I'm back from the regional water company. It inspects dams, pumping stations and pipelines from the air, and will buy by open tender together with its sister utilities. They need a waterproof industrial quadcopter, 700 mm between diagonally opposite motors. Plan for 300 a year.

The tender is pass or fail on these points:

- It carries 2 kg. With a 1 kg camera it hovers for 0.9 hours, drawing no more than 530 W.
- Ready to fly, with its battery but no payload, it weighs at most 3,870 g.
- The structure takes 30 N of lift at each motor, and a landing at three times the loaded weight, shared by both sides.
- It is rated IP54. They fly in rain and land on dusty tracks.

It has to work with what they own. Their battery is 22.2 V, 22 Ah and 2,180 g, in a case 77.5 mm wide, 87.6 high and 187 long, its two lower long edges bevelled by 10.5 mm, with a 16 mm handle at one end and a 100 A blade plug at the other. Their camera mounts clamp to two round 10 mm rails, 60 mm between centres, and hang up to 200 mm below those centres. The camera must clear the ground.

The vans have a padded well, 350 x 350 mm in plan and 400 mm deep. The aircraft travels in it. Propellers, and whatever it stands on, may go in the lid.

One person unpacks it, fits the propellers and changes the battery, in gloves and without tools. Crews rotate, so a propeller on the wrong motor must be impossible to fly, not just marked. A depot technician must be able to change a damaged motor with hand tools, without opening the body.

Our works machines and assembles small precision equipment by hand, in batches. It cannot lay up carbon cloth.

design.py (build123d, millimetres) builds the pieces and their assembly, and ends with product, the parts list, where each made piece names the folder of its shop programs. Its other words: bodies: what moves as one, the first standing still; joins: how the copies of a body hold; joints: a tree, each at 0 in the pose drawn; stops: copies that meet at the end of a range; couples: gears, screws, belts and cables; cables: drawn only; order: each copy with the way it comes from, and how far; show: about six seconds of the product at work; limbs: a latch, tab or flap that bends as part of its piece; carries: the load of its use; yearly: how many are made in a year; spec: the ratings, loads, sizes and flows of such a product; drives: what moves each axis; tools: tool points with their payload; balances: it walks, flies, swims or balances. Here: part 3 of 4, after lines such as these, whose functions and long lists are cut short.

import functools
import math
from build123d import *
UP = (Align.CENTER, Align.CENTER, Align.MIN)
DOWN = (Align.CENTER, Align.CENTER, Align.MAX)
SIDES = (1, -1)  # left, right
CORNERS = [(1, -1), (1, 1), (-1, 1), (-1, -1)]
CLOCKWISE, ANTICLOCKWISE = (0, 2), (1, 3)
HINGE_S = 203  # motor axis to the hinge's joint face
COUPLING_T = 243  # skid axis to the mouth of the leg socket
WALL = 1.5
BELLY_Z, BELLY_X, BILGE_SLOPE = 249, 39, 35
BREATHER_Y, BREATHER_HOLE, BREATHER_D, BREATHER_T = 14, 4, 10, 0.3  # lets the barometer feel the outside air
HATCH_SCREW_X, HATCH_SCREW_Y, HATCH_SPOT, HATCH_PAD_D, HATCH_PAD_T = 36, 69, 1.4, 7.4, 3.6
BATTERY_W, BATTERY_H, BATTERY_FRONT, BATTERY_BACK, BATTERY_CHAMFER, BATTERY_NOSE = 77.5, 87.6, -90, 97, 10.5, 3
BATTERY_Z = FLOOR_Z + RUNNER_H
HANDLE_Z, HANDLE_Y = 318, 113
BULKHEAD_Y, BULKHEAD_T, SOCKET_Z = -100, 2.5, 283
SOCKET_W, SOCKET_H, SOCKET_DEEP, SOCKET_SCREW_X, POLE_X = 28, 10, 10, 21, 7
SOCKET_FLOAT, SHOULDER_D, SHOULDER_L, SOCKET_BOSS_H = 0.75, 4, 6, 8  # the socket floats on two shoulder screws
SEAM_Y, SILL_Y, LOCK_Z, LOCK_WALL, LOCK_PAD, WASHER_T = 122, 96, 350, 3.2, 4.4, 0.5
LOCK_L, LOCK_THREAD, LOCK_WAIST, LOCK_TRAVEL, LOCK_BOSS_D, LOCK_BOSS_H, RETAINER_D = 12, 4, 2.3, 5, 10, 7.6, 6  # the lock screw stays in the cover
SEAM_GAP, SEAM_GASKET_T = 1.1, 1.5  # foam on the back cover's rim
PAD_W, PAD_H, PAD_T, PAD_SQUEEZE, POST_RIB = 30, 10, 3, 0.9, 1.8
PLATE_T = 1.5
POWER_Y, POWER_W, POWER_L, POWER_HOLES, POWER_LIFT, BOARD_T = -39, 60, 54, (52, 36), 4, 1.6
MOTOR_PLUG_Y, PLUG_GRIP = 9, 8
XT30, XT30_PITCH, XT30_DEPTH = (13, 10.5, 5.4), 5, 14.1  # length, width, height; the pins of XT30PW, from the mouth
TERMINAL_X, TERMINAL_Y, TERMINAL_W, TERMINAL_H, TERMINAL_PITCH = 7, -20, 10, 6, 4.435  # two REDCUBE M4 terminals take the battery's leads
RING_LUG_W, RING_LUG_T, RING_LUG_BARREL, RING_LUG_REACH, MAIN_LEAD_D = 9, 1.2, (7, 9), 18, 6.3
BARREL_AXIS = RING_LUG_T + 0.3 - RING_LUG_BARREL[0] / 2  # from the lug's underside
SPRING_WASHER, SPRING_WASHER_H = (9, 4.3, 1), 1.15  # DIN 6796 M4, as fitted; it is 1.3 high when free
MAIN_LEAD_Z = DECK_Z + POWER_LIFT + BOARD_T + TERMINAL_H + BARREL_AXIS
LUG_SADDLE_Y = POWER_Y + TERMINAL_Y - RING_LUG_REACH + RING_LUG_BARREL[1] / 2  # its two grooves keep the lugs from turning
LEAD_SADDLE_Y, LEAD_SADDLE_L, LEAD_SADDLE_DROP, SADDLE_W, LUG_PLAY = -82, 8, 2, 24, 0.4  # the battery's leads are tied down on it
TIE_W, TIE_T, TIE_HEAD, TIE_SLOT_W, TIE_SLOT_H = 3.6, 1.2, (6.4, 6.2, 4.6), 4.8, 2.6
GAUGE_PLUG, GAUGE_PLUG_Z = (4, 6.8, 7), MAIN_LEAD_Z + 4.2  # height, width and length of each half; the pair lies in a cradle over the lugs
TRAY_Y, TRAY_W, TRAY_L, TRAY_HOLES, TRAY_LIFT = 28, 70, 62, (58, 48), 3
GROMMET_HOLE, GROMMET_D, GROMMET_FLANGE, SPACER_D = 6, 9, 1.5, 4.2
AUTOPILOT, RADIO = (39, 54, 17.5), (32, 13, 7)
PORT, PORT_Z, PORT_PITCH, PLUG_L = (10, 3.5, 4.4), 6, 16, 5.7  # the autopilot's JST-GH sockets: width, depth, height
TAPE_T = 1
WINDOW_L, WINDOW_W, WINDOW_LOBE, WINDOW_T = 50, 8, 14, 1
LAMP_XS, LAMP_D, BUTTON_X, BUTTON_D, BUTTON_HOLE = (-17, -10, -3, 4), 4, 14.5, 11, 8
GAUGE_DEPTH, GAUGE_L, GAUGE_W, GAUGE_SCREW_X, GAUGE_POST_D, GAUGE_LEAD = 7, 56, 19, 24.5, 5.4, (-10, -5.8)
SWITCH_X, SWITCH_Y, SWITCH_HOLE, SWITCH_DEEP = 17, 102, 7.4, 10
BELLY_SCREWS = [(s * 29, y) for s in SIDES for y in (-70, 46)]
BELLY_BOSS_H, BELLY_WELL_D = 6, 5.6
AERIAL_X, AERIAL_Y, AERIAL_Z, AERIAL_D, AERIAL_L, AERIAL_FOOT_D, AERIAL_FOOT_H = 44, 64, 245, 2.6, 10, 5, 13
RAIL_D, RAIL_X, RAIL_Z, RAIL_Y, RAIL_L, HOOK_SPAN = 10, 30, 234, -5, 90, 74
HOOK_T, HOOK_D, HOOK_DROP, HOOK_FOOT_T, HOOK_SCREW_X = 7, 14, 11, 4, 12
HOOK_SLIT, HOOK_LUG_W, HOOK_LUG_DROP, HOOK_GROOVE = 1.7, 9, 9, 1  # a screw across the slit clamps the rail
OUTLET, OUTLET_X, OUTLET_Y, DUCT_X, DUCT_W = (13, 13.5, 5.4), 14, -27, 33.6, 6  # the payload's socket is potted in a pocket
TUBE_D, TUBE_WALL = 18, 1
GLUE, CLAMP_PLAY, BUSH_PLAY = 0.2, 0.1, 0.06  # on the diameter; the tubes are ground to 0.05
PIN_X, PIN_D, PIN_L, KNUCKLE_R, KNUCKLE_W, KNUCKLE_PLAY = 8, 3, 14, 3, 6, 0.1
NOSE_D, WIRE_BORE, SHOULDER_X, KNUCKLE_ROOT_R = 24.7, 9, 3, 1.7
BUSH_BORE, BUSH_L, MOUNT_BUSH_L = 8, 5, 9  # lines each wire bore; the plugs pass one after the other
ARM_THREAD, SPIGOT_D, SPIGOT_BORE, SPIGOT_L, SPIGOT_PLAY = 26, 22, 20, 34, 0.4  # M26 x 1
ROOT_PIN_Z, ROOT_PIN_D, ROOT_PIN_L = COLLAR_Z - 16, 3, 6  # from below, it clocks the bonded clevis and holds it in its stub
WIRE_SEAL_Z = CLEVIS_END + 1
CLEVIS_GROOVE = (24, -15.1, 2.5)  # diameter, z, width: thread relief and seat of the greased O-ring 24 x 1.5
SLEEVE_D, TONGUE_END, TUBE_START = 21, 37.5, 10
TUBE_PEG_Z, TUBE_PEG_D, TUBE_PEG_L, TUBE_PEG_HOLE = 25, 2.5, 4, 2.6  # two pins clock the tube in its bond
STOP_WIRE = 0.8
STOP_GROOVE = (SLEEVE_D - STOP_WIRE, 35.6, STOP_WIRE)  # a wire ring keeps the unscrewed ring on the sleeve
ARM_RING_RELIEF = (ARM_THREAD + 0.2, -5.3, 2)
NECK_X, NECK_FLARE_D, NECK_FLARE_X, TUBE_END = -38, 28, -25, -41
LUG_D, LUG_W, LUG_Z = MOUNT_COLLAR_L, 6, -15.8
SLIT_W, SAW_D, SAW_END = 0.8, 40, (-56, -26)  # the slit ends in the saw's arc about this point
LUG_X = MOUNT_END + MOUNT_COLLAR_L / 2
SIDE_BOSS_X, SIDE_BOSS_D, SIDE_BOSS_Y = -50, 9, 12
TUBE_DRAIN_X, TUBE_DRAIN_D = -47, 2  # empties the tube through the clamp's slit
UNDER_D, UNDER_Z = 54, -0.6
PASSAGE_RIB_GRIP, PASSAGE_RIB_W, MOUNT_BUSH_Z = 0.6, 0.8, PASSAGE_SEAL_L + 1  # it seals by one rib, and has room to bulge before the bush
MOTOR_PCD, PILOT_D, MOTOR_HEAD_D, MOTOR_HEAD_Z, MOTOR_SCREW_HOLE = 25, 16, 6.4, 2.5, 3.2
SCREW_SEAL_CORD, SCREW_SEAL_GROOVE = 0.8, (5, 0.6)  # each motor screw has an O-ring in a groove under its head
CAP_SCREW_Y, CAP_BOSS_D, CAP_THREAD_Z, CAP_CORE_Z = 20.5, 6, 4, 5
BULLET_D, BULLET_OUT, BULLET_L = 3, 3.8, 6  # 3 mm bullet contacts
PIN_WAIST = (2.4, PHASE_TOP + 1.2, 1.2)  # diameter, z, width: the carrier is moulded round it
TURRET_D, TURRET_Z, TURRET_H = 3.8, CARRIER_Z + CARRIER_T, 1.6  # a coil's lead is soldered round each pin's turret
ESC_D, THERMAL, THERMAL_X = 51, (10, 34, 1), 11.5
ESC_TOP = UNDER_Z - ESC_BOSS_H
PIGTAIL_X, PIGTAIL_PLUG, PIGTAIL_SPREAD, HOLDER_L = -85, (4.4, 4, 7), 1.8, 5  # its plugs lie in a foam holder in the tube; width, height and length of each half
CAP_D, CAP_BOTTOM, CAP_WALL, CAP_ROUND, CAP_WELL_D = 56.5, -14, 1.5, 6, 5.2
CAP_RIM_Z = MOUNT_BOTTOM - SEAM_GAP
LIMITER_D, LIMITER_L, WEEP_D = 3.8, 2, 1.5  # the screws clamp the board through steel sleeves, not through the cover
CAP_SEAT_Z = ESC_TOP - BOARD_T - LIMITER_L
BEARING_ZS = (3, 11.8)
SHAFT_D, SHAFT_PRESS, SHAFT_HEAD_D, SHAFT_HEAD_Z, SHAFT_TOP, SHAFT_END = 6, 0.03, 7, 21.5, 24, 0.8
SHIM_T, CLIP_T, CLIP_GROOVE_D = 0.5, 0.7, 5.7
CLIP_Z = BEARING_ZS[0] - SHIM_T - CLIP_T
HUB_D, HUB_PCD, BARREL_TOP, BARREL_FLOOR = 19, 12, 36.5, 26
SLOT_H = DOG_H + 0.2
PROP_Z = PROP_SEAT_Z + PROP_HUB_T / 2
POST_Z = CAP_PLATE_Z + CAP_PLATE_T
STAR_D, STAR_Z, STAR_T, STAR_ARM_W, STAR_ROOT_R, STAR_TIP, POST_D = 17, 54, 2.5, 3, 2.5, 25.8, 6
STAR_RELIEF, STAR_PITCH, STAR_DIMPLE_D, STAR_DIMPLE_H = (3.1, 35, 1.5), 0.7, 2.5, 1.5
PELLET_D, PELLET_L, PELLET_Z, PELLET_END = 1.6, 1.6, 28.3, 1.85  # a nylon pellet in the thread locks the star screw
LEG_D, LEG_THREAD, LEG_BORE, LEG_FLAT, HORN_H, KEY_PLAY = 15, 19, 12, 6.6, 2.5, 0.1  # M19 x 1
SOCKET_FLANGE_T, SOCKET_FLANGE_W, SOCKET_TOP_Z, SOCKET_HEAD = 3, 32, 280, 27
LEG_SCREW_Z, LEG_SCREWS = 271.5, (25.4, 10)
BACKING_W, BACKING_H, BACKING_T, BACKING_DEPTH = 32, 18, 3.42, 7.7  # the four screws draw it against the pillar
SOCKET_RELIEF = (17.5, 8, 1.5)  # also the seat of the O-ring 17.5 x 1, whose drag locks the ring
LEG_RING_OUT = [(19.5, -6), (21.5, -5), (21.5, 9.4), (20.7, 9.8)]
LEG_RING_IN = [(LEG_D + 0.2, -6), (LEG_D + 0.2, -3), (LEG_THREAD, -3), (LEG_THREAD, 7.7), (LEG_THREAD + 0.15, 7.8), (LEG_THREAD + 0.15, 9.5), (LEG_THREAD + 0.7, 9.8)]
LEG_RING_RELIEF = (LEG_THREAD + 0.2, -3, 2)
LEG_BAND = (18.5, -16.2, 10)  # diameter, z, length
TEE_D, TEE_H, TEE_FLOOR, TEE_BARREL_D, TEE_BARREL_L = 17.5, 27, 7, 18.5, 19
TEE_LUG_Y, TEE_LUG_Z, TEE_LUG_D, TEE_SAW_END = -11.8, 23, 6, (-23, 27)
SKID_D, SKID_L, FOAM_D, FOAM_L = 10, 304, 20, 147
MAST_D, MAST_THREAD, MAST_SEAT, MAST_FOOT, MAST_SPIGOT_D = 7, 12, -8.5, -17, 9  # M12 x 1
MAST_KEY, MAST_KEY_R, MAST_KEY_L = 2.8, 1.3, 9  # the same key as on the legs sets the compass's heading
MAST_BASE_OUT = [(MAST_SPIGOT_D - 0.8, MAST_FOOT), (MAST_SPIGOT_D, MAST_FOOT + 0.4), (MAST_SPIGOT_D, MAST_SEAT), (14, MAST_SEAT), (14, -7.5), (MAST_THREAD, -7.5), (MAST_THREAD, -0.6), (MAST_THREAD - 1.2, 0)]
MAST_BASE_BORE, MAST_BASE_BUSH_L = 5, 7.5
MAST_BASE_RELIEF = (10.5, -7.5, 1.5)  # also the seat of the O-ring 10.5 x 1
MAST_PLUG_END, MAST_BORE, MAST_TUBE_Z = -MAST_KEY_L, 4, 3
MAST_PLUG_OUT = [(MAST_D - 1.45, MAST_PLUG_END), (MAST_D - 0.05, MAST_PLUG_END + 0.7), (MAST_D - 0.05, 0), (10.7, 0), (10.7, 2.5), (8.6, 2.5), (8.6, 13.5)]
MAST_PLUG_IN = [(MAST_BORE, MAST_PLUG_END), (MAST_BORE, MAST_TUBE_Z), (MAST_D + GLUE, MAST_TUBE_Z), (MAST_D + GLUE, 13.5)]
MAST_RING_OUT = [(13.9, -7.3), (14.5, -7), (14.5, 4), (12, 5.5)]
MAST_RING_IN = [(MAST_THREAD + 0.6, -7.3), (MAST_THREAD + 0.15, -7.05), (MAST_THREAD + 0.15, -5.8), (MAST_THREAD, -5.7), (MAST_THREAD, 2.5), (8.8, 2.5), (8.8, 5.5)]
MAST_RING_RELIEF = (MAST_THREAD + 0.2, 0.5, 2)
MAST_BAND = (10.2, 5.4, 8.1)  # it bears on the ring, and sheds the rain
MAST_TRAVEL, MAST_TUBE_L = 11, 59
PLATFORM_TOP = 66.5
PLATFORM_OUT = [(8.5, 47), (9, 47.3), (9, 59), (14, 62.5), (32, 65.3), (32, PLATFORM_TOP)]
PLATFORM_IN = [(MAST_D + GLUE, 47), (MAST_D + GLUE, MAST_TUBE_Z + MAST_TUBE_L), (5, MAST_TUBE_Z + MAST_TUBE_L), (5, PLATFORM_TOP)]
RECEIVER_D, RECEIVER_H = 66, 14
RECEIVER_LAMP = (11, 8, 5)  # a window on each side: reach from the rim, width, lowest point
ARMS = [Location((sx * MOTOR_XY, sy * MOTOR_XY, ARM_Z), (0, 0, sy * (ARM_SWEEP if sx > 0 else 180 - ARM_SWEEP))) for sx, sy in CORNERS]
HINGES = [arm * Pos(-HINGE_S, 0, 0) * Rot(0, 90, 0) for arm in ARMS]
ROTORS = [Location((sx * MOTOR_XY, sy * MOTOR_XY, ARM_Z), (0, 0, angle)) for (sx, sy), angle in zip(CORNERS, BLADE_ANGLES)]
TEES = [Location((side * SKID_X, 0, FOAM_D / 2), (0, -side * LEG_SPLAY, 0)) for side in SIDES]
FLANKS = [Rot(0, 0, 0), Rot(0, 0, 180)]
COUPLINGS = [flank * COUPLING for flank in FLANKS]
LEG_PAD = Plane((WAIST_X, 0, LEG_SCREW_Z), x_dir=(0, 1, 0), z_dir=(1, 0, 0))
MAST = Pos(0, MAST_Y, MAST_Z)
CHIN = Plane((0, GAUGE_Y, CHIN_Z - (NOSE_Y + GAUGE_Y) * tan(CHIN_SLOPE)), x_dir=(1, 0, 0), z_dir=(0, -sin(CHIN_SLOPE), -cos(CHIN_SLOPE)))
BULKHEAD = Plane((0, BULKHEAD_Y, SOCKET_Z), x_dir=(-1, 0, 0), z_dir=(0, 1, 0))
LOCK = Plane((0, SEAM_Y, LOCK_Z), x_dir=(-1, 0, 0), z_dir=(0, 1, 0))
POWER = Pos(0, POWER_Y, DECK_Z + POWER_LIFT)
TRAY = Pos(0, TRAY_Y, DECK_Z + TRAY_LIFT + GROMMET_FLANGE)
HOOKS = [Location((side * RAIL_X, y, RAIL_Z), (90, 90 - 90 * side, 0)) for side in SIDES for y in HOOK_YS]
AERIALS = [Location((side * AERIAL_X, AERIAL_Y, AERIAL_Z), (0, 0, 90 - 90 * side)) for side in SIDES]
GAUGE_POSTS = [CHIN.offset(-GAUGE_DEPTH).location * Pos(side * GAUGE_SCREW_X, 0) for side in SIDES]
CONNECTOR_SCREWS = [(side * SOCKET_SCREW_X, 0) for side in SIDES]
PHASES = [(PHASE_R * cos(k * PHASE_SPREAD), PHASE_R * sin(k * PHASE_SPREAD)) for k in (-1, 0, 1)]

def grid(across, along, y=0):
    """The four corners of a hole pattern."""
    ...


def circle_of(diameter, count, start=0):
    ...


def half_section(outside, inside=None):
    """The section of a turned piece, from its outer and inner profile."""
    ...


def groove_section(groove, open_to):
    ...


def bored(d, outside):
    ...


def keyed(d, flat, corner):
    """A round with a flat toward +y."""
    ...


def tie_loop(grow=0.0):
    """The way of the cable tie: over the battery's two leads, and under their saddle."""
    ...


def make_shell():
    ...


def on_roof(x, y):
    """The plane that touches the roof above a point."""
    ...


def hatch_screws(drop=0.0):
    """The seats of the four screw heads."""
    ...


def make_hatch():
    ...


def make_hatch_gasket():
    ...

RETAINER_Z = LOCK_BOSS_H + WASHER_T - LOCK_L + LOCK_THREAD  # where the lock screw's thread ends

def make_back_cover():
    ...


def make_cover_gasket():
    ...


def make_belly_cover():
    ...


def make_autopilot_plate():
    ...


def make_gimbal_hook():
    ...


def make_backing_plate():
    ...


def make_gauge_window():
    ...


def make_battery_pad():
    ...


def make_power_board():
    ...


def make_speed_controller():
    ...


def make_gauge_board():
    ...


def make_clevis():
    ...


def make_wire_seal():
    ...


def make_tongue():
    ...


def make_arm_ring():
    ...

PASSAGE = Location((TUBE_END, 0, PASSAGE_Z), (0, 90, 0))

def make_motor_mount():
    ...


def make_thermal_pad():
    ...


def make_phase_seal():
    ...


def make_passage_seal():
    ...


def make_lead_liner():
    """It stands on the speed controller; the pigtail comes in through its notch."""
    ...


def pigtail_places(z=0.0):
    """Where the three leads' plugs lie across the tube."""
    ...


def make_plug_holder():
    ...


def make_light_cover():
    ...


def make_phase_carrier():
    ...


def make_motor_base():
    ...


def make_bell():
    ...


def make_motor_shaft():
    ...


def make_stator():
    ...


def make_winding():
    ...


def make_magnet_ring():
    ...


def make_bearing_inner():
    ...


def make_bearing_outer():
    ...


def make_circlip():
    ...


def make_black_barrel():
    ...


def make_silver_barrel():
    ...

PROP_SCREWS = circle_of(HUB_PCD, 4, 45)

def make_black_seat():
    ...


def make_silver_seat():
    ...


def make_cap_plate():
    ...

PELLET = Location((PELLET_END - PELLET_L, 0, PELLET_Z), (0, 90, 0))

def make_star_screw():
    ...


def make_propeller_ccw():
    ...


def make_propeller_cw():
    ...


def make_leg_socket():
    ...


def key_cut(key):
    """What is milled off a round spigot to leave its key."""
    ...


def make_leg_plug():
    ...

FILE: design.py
def make_leg_ring():
    with BuildPart() as ring:
        revolve(half_section(LEG_RING_OUT, LEG_RING_IN), Axis.Z)
        revolve(groove_section(LEG_RING_RELIEF, LEG_D), Axis.Z, mode=Mode.SUBTRACT)
    return ring.part


def make_tee():
    with BuildPart() as tee:
        Cylinder(TEE_D / 2, TEE_H, align=UP)
        Cylinder(TEE_BARREL_D / 2, TEE_BARREL_L, rotation=(90, 0, 0))
        with BuildSketch(Plane.YZ):  # clamp lug
            SlotCenterPoint((TEE_LUG_Y / 2, TEE_LUG_Z), (TEE_LUG_Y, TEE_LUG_Z), TEE_LUG_D)
        extrude(amount=LUG_W / 2, both=True)
        with Locations((0, 0, TEE_FLOOR)):
            Cylinder((LEG_D + CLAMP_PLAY) / 2, TEE_H, align=UP, mode=Mode.SUBTRACT)
        Cylinder((SKID_D + GLUE) / 2, 30, rotation=(90, 0, 0), mode=Mode.SUBTRACT)
        with Locations(Location((0, TEE_LUG_Y, TEE_LUG_Z), (0, 90, 0))):
            Cylinder(1.45, LUG_W, align=UP, mode=Mode.SUBTRACT)
            Cylinder(1.25, LUG_W, align=DOWN, mode=Mode.SUBTRACT)  # M2.5
        with BuildSketch(Plane.YZ):
            with Locations(TEE_SAW_END):
                Circle(SAW_D / 2)
        extrude(amount=SLIT_W / 2, both=True, mode=Mode.SUBTRACT)
    return tee.part


def make_foam_sleeve():
    with BuildPart() as foam:
        Cylinder(FOAM_D / 2, FOAM_L, align=UP)
        fillet(foam.edges().filter_by(GeomType.CIRCLE), 1.2)
        Hole(SKID_D / 2 - 0.25)
    return foam.part


# ======== Mast
def mast_bore():
    return keyed(MAST_D, MAST_KEY, MAST_KEY_R)


def mast_key():
    return keyed(MAST_D - 0.05, MAST_KEY - KEY_PLAY / 2, MAST_KEY_R)


def make_mast_base():
    with BuildPart() as base:
        revolve(half_section(MAST_BASE_OUT, bored(MAST_BASE_BORE, MAST_BASE_OUT)), Axis.Z)
        revolve(groove_section(MAST_BASE_RELIEF, MAST_THREAD + 1), Axis.Z, mode=Mode.SUBTRACT)
        extrude(mast_bore(), MAST_KEY_L + 0.5, dir=(0, 0, -1), mode=Mode.SUBTRACT)
    return base.part


def make_mast_plug():
    with BuildPart() as plug:
        revolve(half_section(MAST_PLUG_OUT, MAST_PLUG_IN), Axis.Z)
        extrude(key_cut(mast_key()), MAST_KEY_L, dir=(0, 0, -1), mode=Mode.SUBTRACT)
    return plug.part


def make_mast_ring():
    with BuildPart() as ring:
        revolve(half_section(MAST_RING_OUT, MAST_RING_IN), Axis.Z)
        revolve(groove_section(MAST_RING_RELIEF, MAST_D), Axis.Z, mode=Mode.SUBTRACT)
    return ring.part


def make_mast_platform():
    with BuildPart() as platform:
        revolve(half_section(PLATFORM_OUT, PLATFORM_IN), Axis.Z)
    return platform.part


# ======== Bought parts
def make_sleeve(outside, bore, length):
    with BuildPart() as sleeve:
        Cylinder(outside / 2, length, align=UP)
        Hole(bore / 2)
    return sleeve.part


def make_block(size, corner=1.0):
    with BuildPart() as block:
        with BuildSketch():
            RectangleRounded(size[0], size[1], corner)
        extrude(amount=size[2])
    return block.part


def make_arm_tube():
    with BuildPart() as tube:
        add(make_sleeve(TUBE_D, TUBE_D - 2 * TUBE_WALL, HINGE_S + TUBE_END - TUBE_START))
        for z, d in ((TUBE_PEG_Z, TUBE_PEG_HOLE), (HINGE_S + SIDE_BOSS_X, 3.1)):
            with Locations(Location((0, 0, z - TUBE_START), (90, 0, 0))):
                Cylinder(d / 2, 2 * TUBE_D, mode=Mode.SUBTRACT)
        with Locations(Location((0, 0, HINGE_S + TUBE_DRAIN_X - TUBE_START), (0, 90, 0))):
            Cylinder(TUBE_DRAIN_D / 2, TUBE_D, align=UP, mode=Mode.SUBTRACT)
    return tube.part


def make_screw(d, length, head, height, key, domed=False):
    """A socket screw: ISO 4762, or ISO 7380 if domed."""
    with BuildPart() as screw:
        with BuildSketch(Plane.XZ):
            with BuildLine():
                rim = (head / 2, height * (0.15 if domed else 0.9))
                top = (head * (0.24 if domed else 0.45), height)
                Polyline(top, (0, height), (0, -length), (0.38 * d, -length), (d / 2, 0.12 * d - length), (d / 2, 0), (head / 2, 0), rim)
                RadiusArc(top, rim, head * 0.6) if domed else Line(top, rim)
            make_face()
        revolve(axis=Axis.Z)
        with BuildSketch(Plane.XY.offset(height)):
            RegularPolygon(key / 2, 6, major_radius=False)
        extrude(amount=-0.6 * height, mode=Mode.SUBTRACT)
    return screw.part


def make_sealing_screw():
    outside, depth = SCREW_SEAL_GROOVE
    with BuildPart() as screw:
        add(make_screw(3, 6, 6, 2.4, 2))
        revolve(groove_section((3, 0, depth), outside), Axis.Z, mode=Mode.SUBTRACT)
    return screw.part


def make_spring_washer():
    outside, bore, thickness = SPRING_WASHER
    cone = SPRING_WASHER_H - thickness
    with BuildPart() as washer:
        revolve(half_section([(outside - 1, 0), (outside, 0), (outside, thickness), (bore + 1, SPRING_WASHER_H)], [(bore, cone), (bore, SPRING_WASHER_H)]), Axis.Z)
    return washer.part


def make_lead_tie():
    with BuildPart() as tie:
        extrude(tie_loop(TIE_T), TIE_W / 2, both=True)
        extrude(tie_loop(), TIE_W / 2, both=True, mode=Mode.SUBTRACT)
        with Locations((0, LEAD_SADDLE_Y, MAIN_LEAD_Z + MAIN_LEAD_D / 2)):
            add(make_block(TIE_HEAD))
    return tie.part


def make_shoulder_screw():
    with BuildPart() as screw:
        revolve(half_section([(2.4, -7), (3, -6.7), (3, -1.5), (2.2, -1.5), (2.2, 0), (SHOULDER_D, 0), (SHOULDER_D, SHOULDER_L), (7, SHOULDER_L), (7, SHOULDER_L + 2.7), (6.4, SHOULDER_L + 3)]), Axis.Z)
        with BuildSketch(Plane.XY.offset(SHOULDER_L + 3)):
            RegularPolygon(1, 6, major_radius=False)
        extrude(amount=-1.5, mode=Mode.SUBTRACT)
    return screw.part


def make_tapping_screw():
    with BuildPart() as screw:
        revolve(half_section([(0.4, -6.5), (2.2, -4.74), (2.2, 0), (4.2, 0), (4.2, 1.06), (2.8, 1.8)]), Axis.Z)
        with Locations((0, 0, 1.8)), PolarLocations(0, 2, angular_range=180):
            Box(2, 0.5, 1, align=DOWN, mode=Mode.SUBTRACT)
    return screw.part


def make_thumb_screw():
    with BuildPart() as screw:
        stem = [(2.4, -LOCK_L), (3, 0.3 - LOCK_L), (3, LOCK_THREAD - LOCK_L), (LOCK_WAIST, LOCK_THREAD - LOCK_L), (LOCK_WAIST, 0)]
        revolve(half_section([*stem, (6, 0), (6, 5), (11.4, 5), (12, 5.3), (12, 7.2), (11.4, 7.5)]), Axis.Z)
        with Locations((0, 0, 6.25)), PolarLocations(6, 34):
            Box(0.6, 0.6, 2.5, rotation=(0, 0, 45), mode=Mode.SUBTRACT)
    return screw.part


def make_insert(d, length):
    with BuildPart() as insert:
        Cylinder(d / 2 + 0.5, length, align=DOWN)
        Hole(d / 2)
    return insert.part


def make_dowel_pin(d, length):
    with BuildPart() as pin:
        Cylinder(d / 2, length, align=UP)
        chamfer(pin.edges().filter_by(GeomType.CIRCLE), d / 10)
    return pin.part


def make_o_ring(bore, cord):
    with BuildPart() as ring:
        Torus((bore + cord) / 2, cord / 2)
    return ring.part


def make_stop_ring():
    with BuildPart() as ring:
        Torus(SLEEVE_D / 2, STOP_WIRE / 2, major_angle=350, align=None)
    return ring.part


def make_grommet(bore):
    with BuildPart() as grommet:
        with Locations((0, 0, GROMMET_FLANGE / 2), (0, 0, -PLATE_T - GROMMET_FLANGE / 2)):
            Cylinder(GROMMET_D / 2, GROMMET_FLANGE)
        fillet(grommet.edges().filter_by(GeomType.CIRCLE), 0.6)
        Cylinder(GROMMET_HOLE / 2, PLATE_T, align=DOWN)
        Hole(bore / 2)
    return grommet.part


def make_battery():
    with BuildPart() as battery:
        with BuildSketch(Plane.XZ.offset(-BATTERY_BACK)) as section:
            with Locations((0, BATTERY_Z)):
                Rectangle(BATTERY_W, BATTERY_H, align=(Align.CENTER, Align.MIN))
            chamfer(section.vertices().group_by(Axis.Y)[0], BATTERY_CHAMFER)
            fillet(section.vertices().group_by(Axis.Y)[-1], 5)
        extrude(amount=BATTERY_BACK - BATTERY_FRONT)
        chamfer(battery.edges().group_by(Axis.Y)[0], BATTERY_NOSE)
        with BuildSketch(Plane.XZ.offset(-BATTERY_FRONT)):  # its plug
            with Locations((0, SOCKET_Z)):
                RectangleRounded(SOCKET_W + 0.4, SOCKET_H + 0.4, 2)
        extrude(amount=-SOCKET_DEEP - 0.5, mode=Mode.SUBTRACT)
        with BuildSketch(Plane.XY.offset(HANDLE_Z)):  # handle
            with Locations((0, BATTERY_BACK)):
                RectangleRounded(56, 2 * (HANDLE_Y - BATTERY_BACK), 7)
                RectangleRounded(48, 2 * (HANDLE_Y - BATTERY_BACK) - 8, 3, mode=Mode.SUBTRACT)
        extrude(amount=PAD_H / 2, both=True)
    return battery.part


def make_battery_socket():
    """Its collar is the battery's stop, and its tapered nose finds the plug."""
    collar = BATTERY_FRONT - BULKHEAD_Y
    with BuildPart() as socket:
        with BuildSketch():
            RectangleRounded(2 * SOCKET_SCREW_X + 10, SOCKET_H + 4, 3)
        extrude(amount=SHOULDER_L - 0.1)
        with BuildSketch():
            RectangleRounded(SOCKET_W + 4, SOCKET_H + 4, 3)
        extrude(amount=collar)
        with BuildSketch(Plane.XY.offset(-BULKHEAD_T - 2)):
            RectangleRounded(SOCKET_W, SOCKET_H, 2)
        extrude(amount=BULKHEAD_T + 2 + collar + SOCKET_DEEP)
        chamfer(socket.faces().sort_by(Axis.Z)[-1].edges(), 2 * SOCKET_FLOAT)
        with Locations(*[(side * POLE_X, 0, -BULKHEAD_T - 2) for side in SIDES]):
            Cylinder(3, 4, align=DOWN)  # solder cups
        with Locations(*CONNECTOR_SCREWS):
            Cylinder(SHOULDER_D / 2 + SOCKET_FLOAT, SHOULDER_L, align=UP, mode=Mode.SUBTRACT)
    return socket.part


def make_terminal():
    with BuildPart() as terminal:
        add(make_block((TERMINAL_W, TERMINAL_W, TERMINAL_H), 0.5))
        Hole(2, 2 * TERMINAL_H)  # M4
    return terminal.part


def make_ring_lug():
    """Its barrel points to -y, and hangs beside the terminal."""
    d, length = RING_LUG_BARREL
    with BuildPart() as lug:
        with BuildSketch():
            Circle(RING_LUG_W / 2)
            Rectangle(d - 2, RING_LUG_REACH - length + 1, align=(Align.CENTER, Align.MAX))
            Circle(2.15, mode=Mode.SUBTRACT)
        extrude(amount=RING_LUG_T)
        with Locations(Location((0, length - RING_LUG_REACH, BARREL_AXIS), (90, 0, 0))):
            Cylinder(d / 2, length, align=UP)
    return lug.part


def make_phase_pin():
    tip, top = ESC_TOP - BULLET_L + 0.5, TURRET_Z + TURRET_H
    with BuildPart() as pin:
        revolve(half_section([(BULLET_D - 1, tip), (BULLET_D, tip + 0.5), (BULLET_D, TURRET_Z), (TURRET_D, TURRET_Z), (TURRET_D, top)]), Axis.Z)
        revolve(groove_section(PIN_WAIST, BULLET_D), Axis.Z, mode=Mode.SUBTRACT)
        revolve(groove_section((TURRET_D - 1.2, TURRET_Z + 0.3, TURRET_H - 0.6), TURRET_D), Axis.Z, mode=Mode.SUBTRACT)
    return pin.part


def xt_section(size):
    """The outline of an XT connector; its chamfered side is the key."""
    _, width, height = size
    with BuildSketch(Plane.YZ) as section:
        Rectangle(width, height, align=(Align.CENTER, Align.MIN))
        chamfer(section.vertices().group_by(Axis.X)[0], height / 4)
    return section.sketch


def xt_nose(size, tight=0.0):
    length, width, height = size
    with BuildPart() as nose:
        with Locations((0, 0, height / 2)):
            Box(length / 2, width * 0.75 + tight, height * 0.65 + tight, align=(Align.MAX, Align.CENTER, Align.CENTER))
    return nose.part


def make_xt_socket(size):
    """Its mouth is at x = 0 and faces +x."""
    with BuildPart() as socket:
        extrude(xt_section(size), -size[0])
        add(xt_nose(size), mode=Mode.SUBTRACT)
    return socket.part


def make_xt_plug(size):
    with BuildPart() as plug:
        extrude(xt_section(size), PLUG_GRIP)
        add(xt_nose(size, 0.04))
        with Locations(*[(PLUG_GRIP - 1.6 * k, 0, size[2]) for k in (1, 2, 3)]):
            Box(0.7, size[1], 0.8, mode=Mode.SUBTRACT)
    return plug.part


def ports():
    """The mouths of the autopilot's ten sockets; each faces its +x."""
    width, length, _ = AUTOPILOT
    sides = {(side, 0, k): Location((side * width / 2, k * PORT_PITCH, PORT_Z), (0, 0, 90 - 90 * side)) for side in SIDES for k in (-1, 0, 1)}
    ends = {(0, end, k): Location((k * PORT_PITCH / 2, end * length / 2, PORT_Z), (0, 0, 90 * end)) for end in SIDES for k in SIDES}
    return sides | ends


def make_autopilot():
    width, depth, height = PORT
    with BuildPart() as unit:
        add(make_block(AUTOPILOT, 3))
        chamfer(unit.faces().sort_by(Axis.Z)[-1].edges(), 1)
        with Locations(*ports().values()):
            Box(2 * depth, width, height, mode=Mode.SUBTRACT)
    return unit.part


def make_autopilot_plug():
    width, depth, height = PORT
    with BuildPart() as plug:
        with Locations((-depth, 0)):
            Box(PLUG_L, width + 0.04, height + 0.04, align=(Align.MIN, Align.CENTER, Align.CENTER))
    return plug.part


def receiver_blank():
    with BuildPart() as receiver:
        revolve(half_section([(38, 0), (42, 2.5), (RECEIVER_D - 2, 3), (RECEIVER_D, 4), (RECEIVER_D, 10.8), (RECEIVER_D - 6, 13), (36, RECEIVER_H), (29, RECEIVER_H), (28, RECEIVER_H - 0.4)], [(0, 0), (0, RECEIVER_H - 0.4)]), Axis.Z)
    return receiver.part


def make_receiver_lamp():
    reach, width, low = RECEIVER_LAMP
    with BuildPart() as lamp:
        with BuildSketch(Plane.XY.offset(low)):
            with Locations((RECEIVER_D / 2, 0)):
                RectangleRounded(2 * reach, width, 1.5)
        extrude(amount=RECEIVER_H)
        add(receiver_blank(), mode=Mode.INTERSECT)
    return lamp.part


def make_receiver():
    with BuildPart() as receiver:
        add(receiver_blank())
        with PolarLocations(0, 2):
            add(make_receiver_lamp(), mode=Mode.SUBTRACT)
    return receiver.part


def make_arming_switch():
    with BuildPart() as switch:
        revolve(half_section([(10, -SWITCH_DEEP), (10, -WALL - 0.1), (7, -WALL - 0.1), (7, 3)]), Axis.Z)
    return switch.part


def make_switch_boot():
    with BuildPart() as boot:
        revolve(half_section([(15, 0), (15, 1), (10, 1.4), (10, 6)], [(7, 0), (7, 3.2), (0, 3.2), (0, 6)]), Axis.Z)
        fillet(boot.edges().filter_by(GeomType.CIRCLE).sort_by(Axis.Z)[-1], 3.5)
    return boot.part


def make_aerial():
    with BuildPart() as aerial:
        Cylinder(AERIAL_FOOT_D / 2, AERIAL_FOOT_H, align=UP)
        fillet(aerial.edges().group_by(Axis.Z)[0], 0.6)
        with Locations(Location((0, 0, AERIAL_D), (0, 90, 0))):
            Cylinder(AERIAL_D / 2, AERIAL_L, align=UP)
    return aerial.part


def make_button_cap():
    with BuildPart() as cap:
        revolve(half_section([(4, -4.1), (4, 0), (BUTTON_D - 0.2, 0), (BUTTON_D - 0.2, 1.2), (BUTTON_D - 2.5, 1.8)]), Axis.Z)
    return cap.part


def make_rod(d, length):
    with BuildPart() as rod:
        Cylinder(d / 2, length, align=UP)
    return rod.part


# ======== Places of the small parts
FLIP = Rot(180, 0, 0)
PILOT = TRAY * Pos(0, 0, PLATE_T + TAPE_T)
RADIO_PLACE = PILOT * Pos(0, RADIO[1], AUTOPILOT[2])
PORTS = {key: PILOT * place for key, place in ports().items()}
MOTOR_PORTS = [PORTS[sx, 0, sy] for sx, sy in CORNERS]
PAYLOAD_PORT, SWITCH_PORT, POWER_PORT, RECEIVER_PORT, RADIO_PORT = (PORTS[key] for key in ((0, -1, 1), (1, 0, 0), (0, -1, -1), (0, 1, -1), (0, 1, 1)))
PLUGGED = [*MOTOR_PORTS, PAYLOAD_PORT, SWITCH_PORT, POWER_PORT, RECEIVER_PORT, RADIO_PORT]
MOTOR_PLUGS = [POWER * Location((sx * POWER_W / 2, sy * MOTOR_PLUG_Y, BOARD_T), (0, 0, 90 - 90 * sx)) for sx, sy in CORNERS]
TERMINALS = [POWER * Pos(side * TERMINAL_X, TERMINAL_Y, BOARD_T) for side in SIDES]
GAUGE_PLUGS = [Location((0, LUG_SADDLE_Y, GAUGE_PLUG_Z + GAUGE_PLUG[0] / 2), (0, 90 * side, 0)) for side in SIDES]  # the battery socket's half, then the gauge board's
MOTOR_SCREWS = [Pos(x, y, MOTOR_HEAD_Z) * FLIP for x, y in circle_of(MOTOR_PCD, 4, 45)]
PAYLOAD_SOCKET = Location((OUTLET_X, OUTLET_Y, BELLY_Z - OUTLET[2]), (0, 0, 180))
SWITCH = on_roof(SWITCH_X, SWITCH_Y).location
HOOK_SEATS = [hook * Location((-HOOK_SCREW_X, HOOK_DROP, 0), (90, 0, 0)) for hook in HOOKS]
PIGTAIL_Z, SPACER_L = HINGE_S + PIGTAIL_X, PLATE_T + 2 * GROMMET_FLANGE
TUBE_L = COUPLING_T - 3 - TEE_FLOOR

if __name__ == "__main__":
    clevis, tongue, arm_ring, arm_tube, mount = make_clevis(), make_tongue(), make_arm_ring(), make_arm_tube(), make_motor_mount()
    hinge_pin, peg, stop_ring = make_dowel_pin(PIN_D, PIN_L), make_dowel_pin(TUBE_PEG_D, TUBE_PEG_L), make_stop_ring()
    arm_o_ring, leg_o_ring = make_o_ring(CLEVIS_GROOVE[0], 1.5), make_o_ring(SOCKET_RELIEF[0], 1)
    bush, mount_bush = (make_sleeve(WIRE_BORE - BUSH_PLAY, BUSH_BORE, length) for length in (BUSH_L, MOUNT_BUSH_L))
    root_pin, wire_seal, pellet = make_dowel_pin(ROOT_PIN_D, ROOT_PIN_L), make_wire_seal(), make_rod(PELLET_D + 0.1, PELLET_L)
    base, bell, shaft, stator, winding, magnet_ring = make_motor_base(), make_bell(), make_motor_shaft(), make_stator(), make_winding(), make_magnet_ring()
    inner_ring, outer_ring, shim, circlip = make_bearing_inner(), make_bearing_outer(), make_sleeve(8, SHAFT_D + 0.05, SHIM_T), make_circlip()
    controller, thermal_pad, light_cover, limiter = make_speed_controller(), make_thermal_pad(), make_light_cover(), make_sleeve(LIMITER_D, 2.7, LIMITER_L)
    pod_gasket, pod_vent = make_sleeve(UNDER_D - 0.3 + 2 * SEAM_GASKET_T, UNDER_D - 0.3, SEAM_GASKET_T), make_rod(BREATHER_D, BREATHER_T)
    phase_seal, phase_pin, phase_socket = make_phase_seal(), make_phase_pin(), make_sleeve(BULLET_OUT, BULLET_D - 0.04, BULLET_L)
    phase_carrier, passage_seal, lead_liner = make_phase_carrier(), make_passage_seal(), make_lead_liner()
    sealing_screw, screw_seal, spring_washer, gauge_plug = make_sealing_screw(), make_o_ring(3, SCREW_SEAL_CORD), make_spring_washer(), make_block(GAUGE_PLUG, 0.2)
    holder, supply_plug, signal_plug = make_plug_holder(), make_rod(PIGTAIL_PLUG[0], PIGTAIL_PLUG[2]), make_block((PIGTAIL_PLUG[1], PIGTAIL_PLUG[0], PIGTAIL_PLUG[2]), 0.5)
    black_barrel, silver_barrel, black_seat, silver_seat = make_black_barrel(), make_silver_barrel(), make_black_seat(), make_silver_seat()
    cap_plate, star, propeller_cw, propeller_ccw = make_cap_plate(), make_star_screw(), make_propeller_cw(), make_propeller_ccw()
    leg_socket, backing, leg_plug, leg_ring, tee, foam = make_leg_socket(), make_backing_plate(), make_leg_plug(), make_leg_ring(), make_tee(), make_foam_sleeve()
    leg_tube, skid_tube, leg_band = make_sleeve(LEG_D, LEG_D - 2, TUBE_L), make_sleeve(SKID_D, SKID_D - 2, SKID_L), make_sleeve(LEG_BAND[0], LEG_D - 0.3, LEG_BAND[2])
    hook, rail, grommet, spacer = make_gimbal_hook(), make_sleeve(RAIL_D, RAIL_D - 2, RAIL_L), make_grommet(4), make_sleeve(SPACER_D, 3.2, SPACER_L)
    motor_socket, motor_plug, terminal, ring_lug, pilot_plug = make_xt_socket(XT30), make_xt_plug(XT30), make_terminal(), make_ring_lug(), make_autopilot_plug()
    light_pipe, aerial, lamp, washer = make_rod(LAMP_D - 0.1, 5 + WINDOW_T), make_aerial(), make_receiver_lamp(), make_sleeve(7, 3.2, WASHER_T)
    insert_m2_5, insert_m3x3, insert_m3x4, insert_m3x6 = make_insert(2.5, 4), make_insert(3, 3), make_insert(3, 4), make_insert(3, 6)
    button_m2_5x6, button_m2_5x8, button_m2_5x10, button_m2_5x14 = (make_screw(2.5, length, 4.7, 1.4, 1.5, True) for length in (6, 8, 10, 14))
    button_m3x5, button_m3x8 = (make_screw(3, length, 5.7, 1.65, 2, True) for length in (5, 8))
    button_m4x8, cap_m2x8, cap_m3x8 = make_screw(4, 8, 7.6, 2.2, 2.5, True), make_screw(2, 8, 3.8, 2, 1.5), make_screw(3, 8, 5.5, 3, 2.5)
    shoulder_screw, tapping = make_shoulder_screw(), make_tapping_screw()

    assembly = Compound(children=[
        Location() * make_shell(),  # Shell-1
        Location() * make_hatch(),  # Hatch-1
        Location() * make_hatch_gasket(),  # Hatch gasket-1
        *[place * insert_m2_5 for place in hatch_screws(HATCH_PAD_T)],  # Cover insert
        *[Pos(x, y, BELLY_Z - BELLY_BOSS_H) * FLIP * insert_m2_5 for x, y in BELLY_SCREWS],  # Cover insert
        *[place * button_m2_5x8 for place in hatch_screws()],  # Hatch screw
        *[Pos(x, y, BELLY_Z - BELLY_BOSS_H - 2) * FLIP * button_m2_5x6 for x, y in BELLY_SCREWS],  # Screw M2.5x6
        Location() * make_belly_cover(),  # Belly cover-1
        *[place * aerial for place in AERIALS],  # Aerial
        Pos(0, BREATHER_Y, BELLY_Z - BREATHER_T) * make_rod(BREATHER_D, BREATHER_T),  # Breather-1
        *[place * hook for place in HOOKS],  # Gimbal hook
        *[place * insert_m3x4 for place in HOOK_SEATS],  # Hook insert
        *[place * Pos(0, 0, HOOK_FOOT_T) * button_m3x8 for place in HOOK_SEATS],  # Hook screw
        *[Location((side * RAIL_X, RAIL_Y + RAIL_L / 2, RAIL_Z), (90, 0, 0)) * rail for side in SIDES],  # Payload rail
        *[place * Location((HOOK_LUG_W / 2, -HOOK_LUG_DROP, 0), (0, 90, 0)) * button_m2_5x10 for place in HOOKS],  # Rail screw
        PAYLOAD_SOCKET * make_xt_socket(OUTLET),  # Payload socket-1
        BULKHEAD.location * make_battery_socket(),  # Battery socket-1
        *[BULKHEAD.location * Pos(x, y) * insert_m3x6 for x, y in CONNECTOR_SCREWS],  # Connector insert
        *[BULKHEAD.location * Pos(x, y) * shoulder_screw for x, y in CONNECTOR_SCREWS],  # Connector screw
        Location() * make_battery(),  # Battery-1
        Location() * make_back_cover(),  # Back cover-1
        Location() * make_cover_gasket(),  # Cover gasket-1
        Location((0, HANDLE_Y + PAD_T - PAD_SQUEEZE, HANDLE_Z), (90, 0, 0)) * make_battery_pad(),  # Battery pad-1
        LOCK.location * insert_m3x4,  # Lock insert-1
        LOCK.offset(LOCK_BOSS_H).location * washer,  # Lock washer-1
        LOCK.offset(LOCK_BOSS_H + WASHER_T).location * make_thumb_screw(),  # Lock screw-1
        LOCK.offset(RETAINER_Z).location * make_sleeve(RETAINER_D, LOCK_WAIST - 0.05, WASHER_T),  # Lock retainer-1
        CHIN.location * make_gauge_window(),  # Gauge window-1
        *[CHIN.location * Pos(x, 0, -5) * light_pipe for x in LAMP_XS],  # Light pipe
        CHIN.location * Pos(BUTTON_X, 0) * make_button_cap(),  # Button cap-1
        CHIN.offset(-GAUGE_DEPTH - BOARD_T).location * make_gauge_board(),  # Gauge board-1
        *[post * Pos(0, 0, -BOARD_T) * FLIP * tapping for post in GAUGE_POSTS],  # Gauge screw
        SWITCH * make_arming_switch(),  # Arming switch-1
        SWITCH * make_switch_boot(),  # Switch nut-1
        *[POWER * Pos(x, y) * insert_m3x4 for x, y in grid(*POWER_HOLES)],  # Board insert
        POWER * make_power_board(),  # Power board-1
        *[POWER * Pos(x, y, BOARD_T) * button_m3x5 for x, y in grid(*POWER_HOLES)],  # Screw M3x5

        *[place * motor_socket for place in MOTOR_PLUGS],  # Motor socket
        *[place * motor_plug for place in MOTOR_PLUGS],  # Motor plug
        *[place * terminal for place in TERMINALS],  # Main terminal
        *[place * Pos(0, 0, TERMINAL_H) * ring_lug for place in TERMINALS],  # Main lug
        *[place * Pos(0, 0, TERMINAL_H + RING_LUG_T) * spring_washer for place in TERMINALS],  # Terminal washer
        *[place * Pos(0, 0, TERMINAL_H + RING_LUG_T + SPRING_WASHER_H) * button_m4x8 for place in TERMINALS],  # Terminal screw
        Location() * make_lead_tie(),  # Lead tie-1
        *[place * gauge_plug for place in GAUGE_PLUGS],  # Gauge plug
        *[TRAY * Pos(x, y, -GROMMET_FLANGE) * insert_m3x3 for x, y in grid(*TRAY_HOLES)],  # Plate insert
        TRAY * make_autopilot_plate(),  # Autopilot plate-1
        *[TRAY * Pos(x, y, PLATE_T) * grommet for x, y in grid(*TRAY_HOLES)],  # Damper
        *[TRAY * Pos(x, y, -GROMMET_FLANGE) * spacer for x, y in grid(*TRAY_HOLES)],  # Plate spacer
        *[TRAY * Pos(x, y, SPACER_L - GROMMET_FLANGE) * washer for x, y in grid(*TRAY_HOLES)],  # Washer
        *[TRAY * Pos(x, y, SPACER_L - GROMMET_FLANGE + WASHER_T) * button_m3x8 for x, y in grid(*TRAY_HOLES)],  # Plate screw
        TRAY * Pos(0, 0, PLATE_T) * make_block((AUTOPILOT[0] - 4, AUTOPILOT[1] - 4, TAPE_T)),  # Autopilot tape-1
        PILOT * make_autopilot(),  # Autopilot-1
        *[port * pilot_plug for port in PLUGGED],  # Autopilot plug
        RADIO_PLACE * make_block(RADIO),  # Radio-1
        *[hinge * clevis for hinge in HINGES],  # Clevis
        *[hinge * Location((SPIGOT_BORE / 2 - 1.2, 0, ROOT_PIN_Z), (0, 90, 0)) * root_pin for hinge in HINGES],  # Root pin
        *[hinge * Pos(0, 0, CLEVIS_GROOVE[1] + 1.6) * arm_o_ring for hinge in HINGES],  # Arm O-ring
        *[hinge * Pos(0, 0, WIRE_SEAL_Z) * wire_seal for hinge in HINGES],  # Wire seal
        *[hinge * Location((PIN_X, PIN_L / 2, 0), (90, 0, 0)) * hinge_pin for hinge in HINGES],  # Hinge pin
        *[hinge * tongue for hinge in HINGES],  # Tongue
        *[hinge * Pos(0, 0, -0.2 - BUSH_L) * bush for hinge in HINGES],  # Clevis bush
        *[hinge * Pos(0, 0, 0.2) * bush for hinge in HINGES],  # Tongue bush
        *[arm * PASSAGE * Pos(0, 0, MOUNT_BUSH_Z) * mount_bush for arm in ARMS],  # Mount bush
        *[arm * PASSAGE * passage_seal for arm in ARMS],  # Passage seal
        *[arm * lead_liner for arm in ARMS],  # Lead liner
        *[hinge * arm_ring for hinge in HINGES],  # Arm ring
        *[hinge * Pos(0, 0, STOP_GROOVE[1] + STOP_WIRE / 2) * stop_ring for hinge in HINGES],  # Stop ring
        *[hinge * Pos(0, 0, TUBE_START) * arm_tube for hinge in HINGES],  # Arm tube
        *[hinge * Location((0, side * (SLEEVE_D / 2 - 0.1), TUBE_PEG_Z), (90 * side, 0, 0)) * peg for hinge in HINGES for side in SIDES],  # Tube peg
        *[hinge * Pos(0, 0, PIGTAIL_Z - HOLDER_L / 2) * holder for hinge in HINGES],  # Plug holder
        *[hinge * place * end * supply_plug for hinge in HINGES for place in pigtail_places(PIGTAIL_Z)[:2] for end in (Location(), FLIP)],  # Supply plug
        *[hinge * pigtail_places(PIGTAIL_Z)[2] * end * signal_plug for hinge in HINGES for end in (Location(), FLIP)],  # Signal plug
        *[arm * mount for arm in ARMS],  # Motor mount
        *[arm * Location((LUG_X, LUG_W / 2, LUG_Z), (-90, 0, 0)) * button_m2_5x6 for arm in ARMS],  # Clamp screw
        *[arm * Location((SIDE_BOSS_X, side * SIDE_BOSS_Y, 0), (-90 * side, 0, 0)) * button_m3x5 for arm in ARMS for side in SIDES],  # Mount screw
        *[arm * base for arm in ARMS],  # Motor base
        *[arm * place * sealing_screw for arm in ARMS for place in MOTOR_SCREWS],  # Motor screw
        *[arm * place * Pos(0, 0, SCREW_SEAL_GROOVE[1] / 2) * screw_seal for arm in ARMS for place in MOTOR_SCREWS],  # Screw O-ring
        *[arm * stator for arm in ARMS],  # Stator
        *[arm * winding for arm in ARMS],  # Winding
        *[arm * Pos(0, 0, z) * outer_ring for arm in ARMS for z in BEARING_ZS],  # Bearing outer ring
        *[arm * Pos(0, 0, z) * inner_ring for arm in ARMS for z in BEARING_ZS],  # Bearing inner ring
        *[arm * phase_carrier for arm in ARMS],  # Phase carrier
        *[arm * phase_seal for arm in ARMS],  # Phase seal
        *[arm * Pos(x, y) * phase_pin for arm in ARMS for x, y in PHASES],  # Phase pin
        *[arm * Pos(x, y, ESC_TOP - BULLET_L) * phase_socket for arm in ARMS for x, y in PHASES],  # Phase socket
        *[arm * Pos(side * THERMAL_X, 0, UNDER_Z - THERMAL[2]) * thermal_pad for arm in ARMS for side in SIDES],  # Thermal pad
        *[arm * Pos(0, 0, ESC_TOP) * FLIP * controller for arm in ARMS],  # Speed controller
        *[arm * light_cover for arm in ARMS],  # Light cover
        *[arm * Pos(0, 0, CAP_RIM_Z) * pod_gasket for arm in ARMS],  # Pod gasket
        *[arm * Pos(0, 0, CAP_BOTTOM) * pod_vent for arm in ARMS],  # Pod vent
        *[arm * Pos(0, side * CAP_SCREW_Y, CAP_SEAT_Z) * limiter for arm in ARMS for side in SIDES],  # Pod sleeve
        *[arm * Pos(0, side * CAP_SCREW_Y, CAP_SEAT_Z) * FLIP * button_m2_5x8 for arm in ARMS for side in SIDES],  # Pod screw
        *[rotor * bell for rotor in ROTORS],  # Bell
        *[rotor * magnet_ring for rotor in ROTORS],  # Magnet ring
        *[rotor * shaft for rotor in ROTORS],  # Motor shaft
        *[rotor * Pos(0, 0, CLIP_Z + CLIP_T) * shim for rotor in ROTORS],  # Shim
        *[rotor * Pos(0, 0, CLIP_Z) * circlip for rotor in ROTORS],  # Circlip
        *[ROTORS[k] * black_barrel for k in CLOCKWISE],  # Black barrel
        *[ROTORS[k] * silver_barrel for k in ANTICLOCKWISE],  # Silver barrel
        *[rotor * Pos(x, y, BARREL_FLOOR) * cap_m3x8 for rotor in ROTORS for x, y in circle_of(HUB_PCD, 2, 90)],  # Barrel screw
        *[ROTORS[k] * black_seat for k in CLOCKWISE],  # Black seat
        *[ROTORS[k] * silver_seat for k in ANTICLOCKWISE],  # Silver seat
        *[ROTORS[k] * Pos(0, 0, PROP_Z) * propeller_cw for k in CLOCKWISE],  # Propeller CW
        *[ROTORS[k] * Pos(0, 0, PROP_Z) * propeller_ccw for k in ANTICLOCKWISE],  # Propeller CCW
        *[rotor * cap_plate for rotor in ROTORS],  # Cap plate
        *[rotor * Pos(x, y, POST_Z) * cap_m2x8 for rotor in ROTORS for x, y in PROP_SCREWS],  # Propeller screw
        *[ROTORS[k] * star for k in CLOCKWISE],  # Black star screw
        *[ROTORS[k] * star for k in ANTICLOCKWISE],  # Silver star screw
        *[rotor * PELLET * pellet for rotor in ROTORS],  # Lock pellet
        *[coupling * leg_socket for coupling in COUPLINGS],  # Leg socket
        *[coupling * Pos(0, 0, SOCKET_RELIEF[1] + SOCKET_RELIEF[2] / 2) * leg_o_ring for coupling in COUPLINGS],  # Leg O-ring
        *[flank * LEG_PAD.offset(-BACKING_DEPTH - BACKING_T).location * backing for flank in FLANKS],  # Backing plate
        *[flank * LEG_PAD.location * Pos(x, y, SOCKET_FLANGE_T) * button_m2_5x14 for flank in FLANKS for x, y in grid(*LEG_SCREWS)],  # Socket screw
        *[coupling * leg_plug for coupling in COUPLINGS],  # Leg plug
        *[coupling * leg_ring for coupling in COUPLINGS],  # Leg ring
        *[coupling * Pos(0, 0, LEG_BAND[1]) * leg_band for coupling in COUPLINGS],  # Leg band
        *[place * Pos(0, 0, TEE_FLOOR) * leg_tube for place in TEES],  # Leg tube
        *[place * tee for place in TEES],  # Tee
        *[place * Location((LUG_W / 2, TEE_LUG_Y, TEE_LUG_Z), (0, 90, 0)) * button_m2_5x6 for place in TEES],  # Clamp screw
        *[place * Location((0, SKID_L / 2, 0), (90, 0, 0)) * skid_tube for place in TEES],  # Skid tube
        *[place * Location((0, end * TEE_BARREL_L / 2, 0), (-90 * end, 0, 0)) * foam for place in TEES for end in SIDES],  # Foam sleeve
        MAST * make_mast_base(),  # Mast base-1
        MAST * Pos(0, 0, MAST_BASE_RELIEF[1] + 0.9) * make_o_ring(MAST_BASE_RELIEF[0], 1),  # Mast O-ring-1
        MAST * Pos(0, 0, MAST_FOOT) * make_sleeve(MAST_BASE_BORE - BUSH_PLAY, MAST_BASE_BORE - 1, MAST_BASE_BUSH_L),  # Base bush-1
        MAST * make_mast_plug(),  # Mast plug-1
        MAST * Pos(0, 0, MAST_PLUG_END) * make_sleeve(MAST_BORE - BUSH_PLAY, MAST_BORE - 1, MAST_TUBE_Z - MAST_PLUG_END),  # Mast bush-1
        MAST * make_mast_ring(),  # Mast ring-1
        MAST * Pos(0, 0, MAST_BAND[1]) * make_sleeve(MAST_BAND[0], 8.4, MAST_BAND[2]),  # Mast band-1
        MAST * Pos(0, 0, MAST_TUBE_Z) * make_sleeve(MAST_D, MAST_D - 2, MAST_TUBE_L),  # Mast tube-1
        MAST * make_mast_platform(),  # Mast platform-1
        MAST * Pos(0, 0, PLATFORM_TOP) * make_sleeve(30, 6, TAPE_T),  # Receiver tape-1
        MAST * Pos(0, 0, PLATFORM_TOP + TAPE_T) * make_receiver(),  # Satellite receiver-1
        *[MAST * Location((0, 0, PLATFORM_TOP + TAPE_T), (0, 0, turn)) * lamp for turn in (0, 180)],  # Receiver lamp
    ])


# ======== The product
def point(place, x=0.0, y=0.0, z=0.0):
    return [round(v, 3) for v in (place * Pos(x, y, z)).position]


def way(place, x=0.0, y=0.0, z=0.0):
    return [round(v, 5) for v in (place * Pos(x, y, z)).position - place.position]


def copies(name, count, start=0):
    return [f"{name}-{start + n + 1}" for n in range(count)]


def of(k, name, each=1):
    """The copies of a piece that belong to arm, rotor or leg k."""
    return copies(name, each, k * each)


def handed(k, clockwise, anticlockwise):
    return f"{clockwise}-{CLOCKWISE.index(k) + 1}" if k in CLOCKWISE else f"{anticlockwise}-{ANTICLOCKWISE.index(k) + 1}"


def hub(k, piece):
    return handed(k, f"Black {piece}", f"Silver {piece}")


def propeller(k):
    return handed(k, "Propeller CW", "Propeller CCW")


def put(names, direction=None, travel=30):
    names = [names] if isinstance(names, str) else names
    return {"put": names, "from": list(direction), "travel": travel} if direction else {"put": names}


def guide(names, *moves):
    return {"put": [names] if isinstance(names, str) else names, "path": [list(move) for move in moves]}


def thread(male, d, pitch, start, end):
    start, end = ([0, 0, p] if isinstance(p, (int, float)) else list(p) for p in (start, end))
    return {"male": male, "d": d, "pitch": pitch, "from": start, "to": end}


def made(folder, material, finish, *threads):
    return {"folder": folder, "material": material, "finish": finish, **({"threads": list(threads)} if threads else {})}


def bought(name, material, finish, grams, **more):
    return {"bought": name, "material": material, "finish": finish, "grams": grams, **more}


def screw(name, finish="stainless steel"):
    """Those that go into aluminium have a nylon locking patch, which is not listed as a join"""
    return {"bought": name, "material": "stainless steel 304", "finish": finish}


ALLOY, HARD_ALLOY, LAMINATE, NYLON, FILLED_NYLON = "aluminium 6061-T6", "aluminium 7075-T6", "phenolic laminate", "PA12", "PA6-GF30"
GREY, BLACK, SILVER, CARBON = "#a9aec4 paint", "#18191c anodised", "aluminium", "#2c2e32 plastic"
MOTOR_SET = "frameless outrunner motor set 5007, 24 slots 28 poles, 340 KV, 22.2 V 310 W"
RECEIVER, ARMING_SWITCH = "GNSS receiver with compass and two status lamps, 5 V 0.5 W", "push switch M7 with a sealing silicone boot nut, 24 V 0.5 A"
SEALING_SCREW = "self-sealing pan head screw M3 x 6, A2, with a captive silicone O-ring and a nylon locking patch"
BARREL_THREAD, STAR_THREAD = thread(False, 4, STAR_PITCH, BARREL_TOP - SLOT_H, SHAFT_TOP + 0.3), thread(True, 4, STAR_PITCH, STAR_TIP, STAR_RELIEF[1])

pieces = {
    "Shell": made("shell", NYLON, GREY),
    "Hatch": made("hatch", FILLED_NYLON, GREY),
    "Back cover": made("back_cover", "PC-ABS", GREY),
    "Belly cover": made("belly_cover", "ASA", "#26282c plastic"),
    "Gauge window": made("gauge_window", "acrylic", "black plastic"),
    "Autopilot plate": made("autopilot_plate", LAMINATE, CARBON),
    "Gimbal hook": made("gimbal_hook", ALLOY, BLACK),
    "Plug holder": made("plug_holder", "foam", "black foam"),
    "Battery pad": made("battery_pad", "foam", "black foam"),
    "Power board": made("power_board", "FR4", "green"),
    "Gauge board": made("gauge_board", "FR4", "green"),
    "Speed controller": made("speed_controller", "FR4", "green"),
    "Clevis": made("clevis", HARD_ALLOY, BLACK, thread(True, ARM_THREAD, 1, -5.45, CLEVIS_GROOVE[1] + CLEVIS_GROOVE[2])),
    "Tongue": made("tongue", HARD_ALLOY, BLACK),
    "Arm ring": made("arm_ring", ALLOY, BLACK, thread(False, ARM_THREAD, 1, -12.2, ARM_RING_RELIEF[1])),
    "Motor mount": made("motor_mount", ALLOY, BLACK),
    "Motor base": made("motor_base", ALLOY, BLACK),
    "Bell": made("bell", ALLOY, BLACK),
    "Motor shaft": made("motor_shaft", "stainless steel 303", "stainless steel"),
    "Thermal pad": made("thermal_pad", "silicone", "#7f8fb0 rubber"),
    "Wire seal": made("wire_seal", "rubber EPDM", "black rubber"),
    "Phase seal": made("phase_seal", "rubber EPDM", "black rubber"),
    "Passage seal": made("passage_seal", "rubber EPDM", "black rubber"),
    "Lead liner": made("lead_liner", "rubber EPDM", "black rubber"),
    "Phase carrier": made("phase_carrier", "PBT-GF30", "black plastic"),
    "Light cover": made("light_cover", "PC", "white plastic"),
    "Black barrel": made("black_barrel", HARD_ALLOY, BLACK, BARREL_THREAD),
    "Silver barrel": made("silver_barrel", HARD_ALLOY, SILVER, BARREL_THREAD),
    "Black seat": made("black_seat", HARD_ALLOY, BLACK),
    "Silver seat": made("silver_seat", HARD_ALLOY, SILVER),
    "Black star screw": made("black_star_screw", HARD_ALLOY, BLACK, STAR_THREAD),
    "Silver star screw": made("silver_star_screw", HARD_ALLOY, SILVER, STAR_THREAD),
    "Cap plate": made("cap_plate", HARD_ALLOY, BLACK),
    "Leg socket": made("leg_socket", ALLOY, BLACK, thread(True, LEG_THREAD, 1, -HORN_H, SOCKET_RELIEF[1])),
    "Backing plate": made("backing_plate", ALLOY, SILVER),
    "Leg plug": made("leg_plug", ALLOY, BLACK),
    "Leg ring": made("leg_ring", ALLOY, BLACK, thread(False, LEG_THREAD, 1, LEG_RING_IN[3][1], LEG_RING_RELIEF[1] + LEG_RING_RELIEF[2])),
    "Tee": made("tee", ALLOY, BLACK),
    "Mast base": made("mast_base", ALLOY, BLACK, thread(True, MAST_THREAD, 1, 0, MAST_BASE_RELIEF[1] + MAST_BASE_RELIEF[2])),
    "Mast plug": made("mast_plug", ALLOY, BLACK),
    "Mast ring": made("mast_ring", ALLOY, BLACK, thread(False, MAST_THREAD, 1, MAST_RING_IN[3][1], MAST_RING_RELIEF[1])),
    "Mast platform": made("mast_platform", ALLOY, BLACK),
    "Propeller CW": bought("carbon fibre propeller 18 x 6.1, clockwise, drilled for its hub", "carbon fibre", "#3a3c42 plastic", 31.5),
    "Propeller CCW": bought("carbon fibre propeller 18 x 6.1, anticlockwise, drilled for its hub", "carbon fibre", "#3a3c42 plastic", 31.5),
    "Arm tube": bought("roll-wrapped carbon tube 18 x 16, ground outside, cut and drilled", "carbon fibre", CARBON, 12.5),
    "Leg tube": bought("roll-wrapped carbon tube 15 x 13, ground outside", "carbon fibre", CARBON, 16),
    "Skid tube": bought("roll-wrapped carbon tube 10 x 8, ground outside", "carbon fibre", CARBON, 13),
    "Payload rail": bought("roll-wrapped carbon tube 10 x 8, ground outside", "carbon fibre", CARBON, 3.9),
    "Mast tube": bought("roll-wrapped carbon tube 7 x 5, ground outside", "carbon fibre", CARBON, 1.7),
    "Foam sleeve": bought("EVA foam tube 20 x 9.5", "foam", "#2e3034 foam", 3.2),
    "Leg band": bought("silicone tube 18.5 x 14.7", "silicone", "#eeeef2 rubber", 1.1),
    "Mast band": bought("silicone tube 10.2 x 8.4", "silicone", "#eeeef2 rubber", 0.25),
    "Hatch gasket": bought("self-adhesive silicone foam strip 3 x 2.5", "foam", "black foam", 1.2),
    "Cover gasket": bought("self-adhesive silicone foam strip 1.5 x 1.5", "foam", "black foam", 0.3),
    "Pod gasket": bought("self-adhesive silicone foam strip 1.5 x 1.5", "foam", "black foam", 0.15),
    **{name: bought("self-adhesive waterproof vent patch, 10 across, membrane on a polyester backing", "PET", "white plastic", 0.03) for name in ("Breather", "Pod vent")},
    "Lock pellet": bought("nylon locking pellet 1.7 x 1.6", "PA6", "blue plastic", 0.004),
    "Autopilot tape": bought("double-sided foam tape, 1 mm", "foam", "dark grey foam", 0.8),
    "Receiver tape": bought("double-sided foam tape disc 30, 1 mm", "foam", "black foam", 0.3),
    "Stator": bought(MOTOR_SET, "electrical steel M270-35A", "dark grey steel", 42),
    "Winding": bought(MOTOR_SET, "copper", "copper", 24),
    "Magnet ring": bought(MOTOR_SET, "steel", "nickel", 25),
    "Bearing outer ring": {"bought": "BEARING 686"},
    "Bearing inner ring": {"bought": "BEARING 686"},
    "Shim": bought("shim ring 6 x 8 x 0.5", "stainless steel 304", "stainless steel", 0.09),
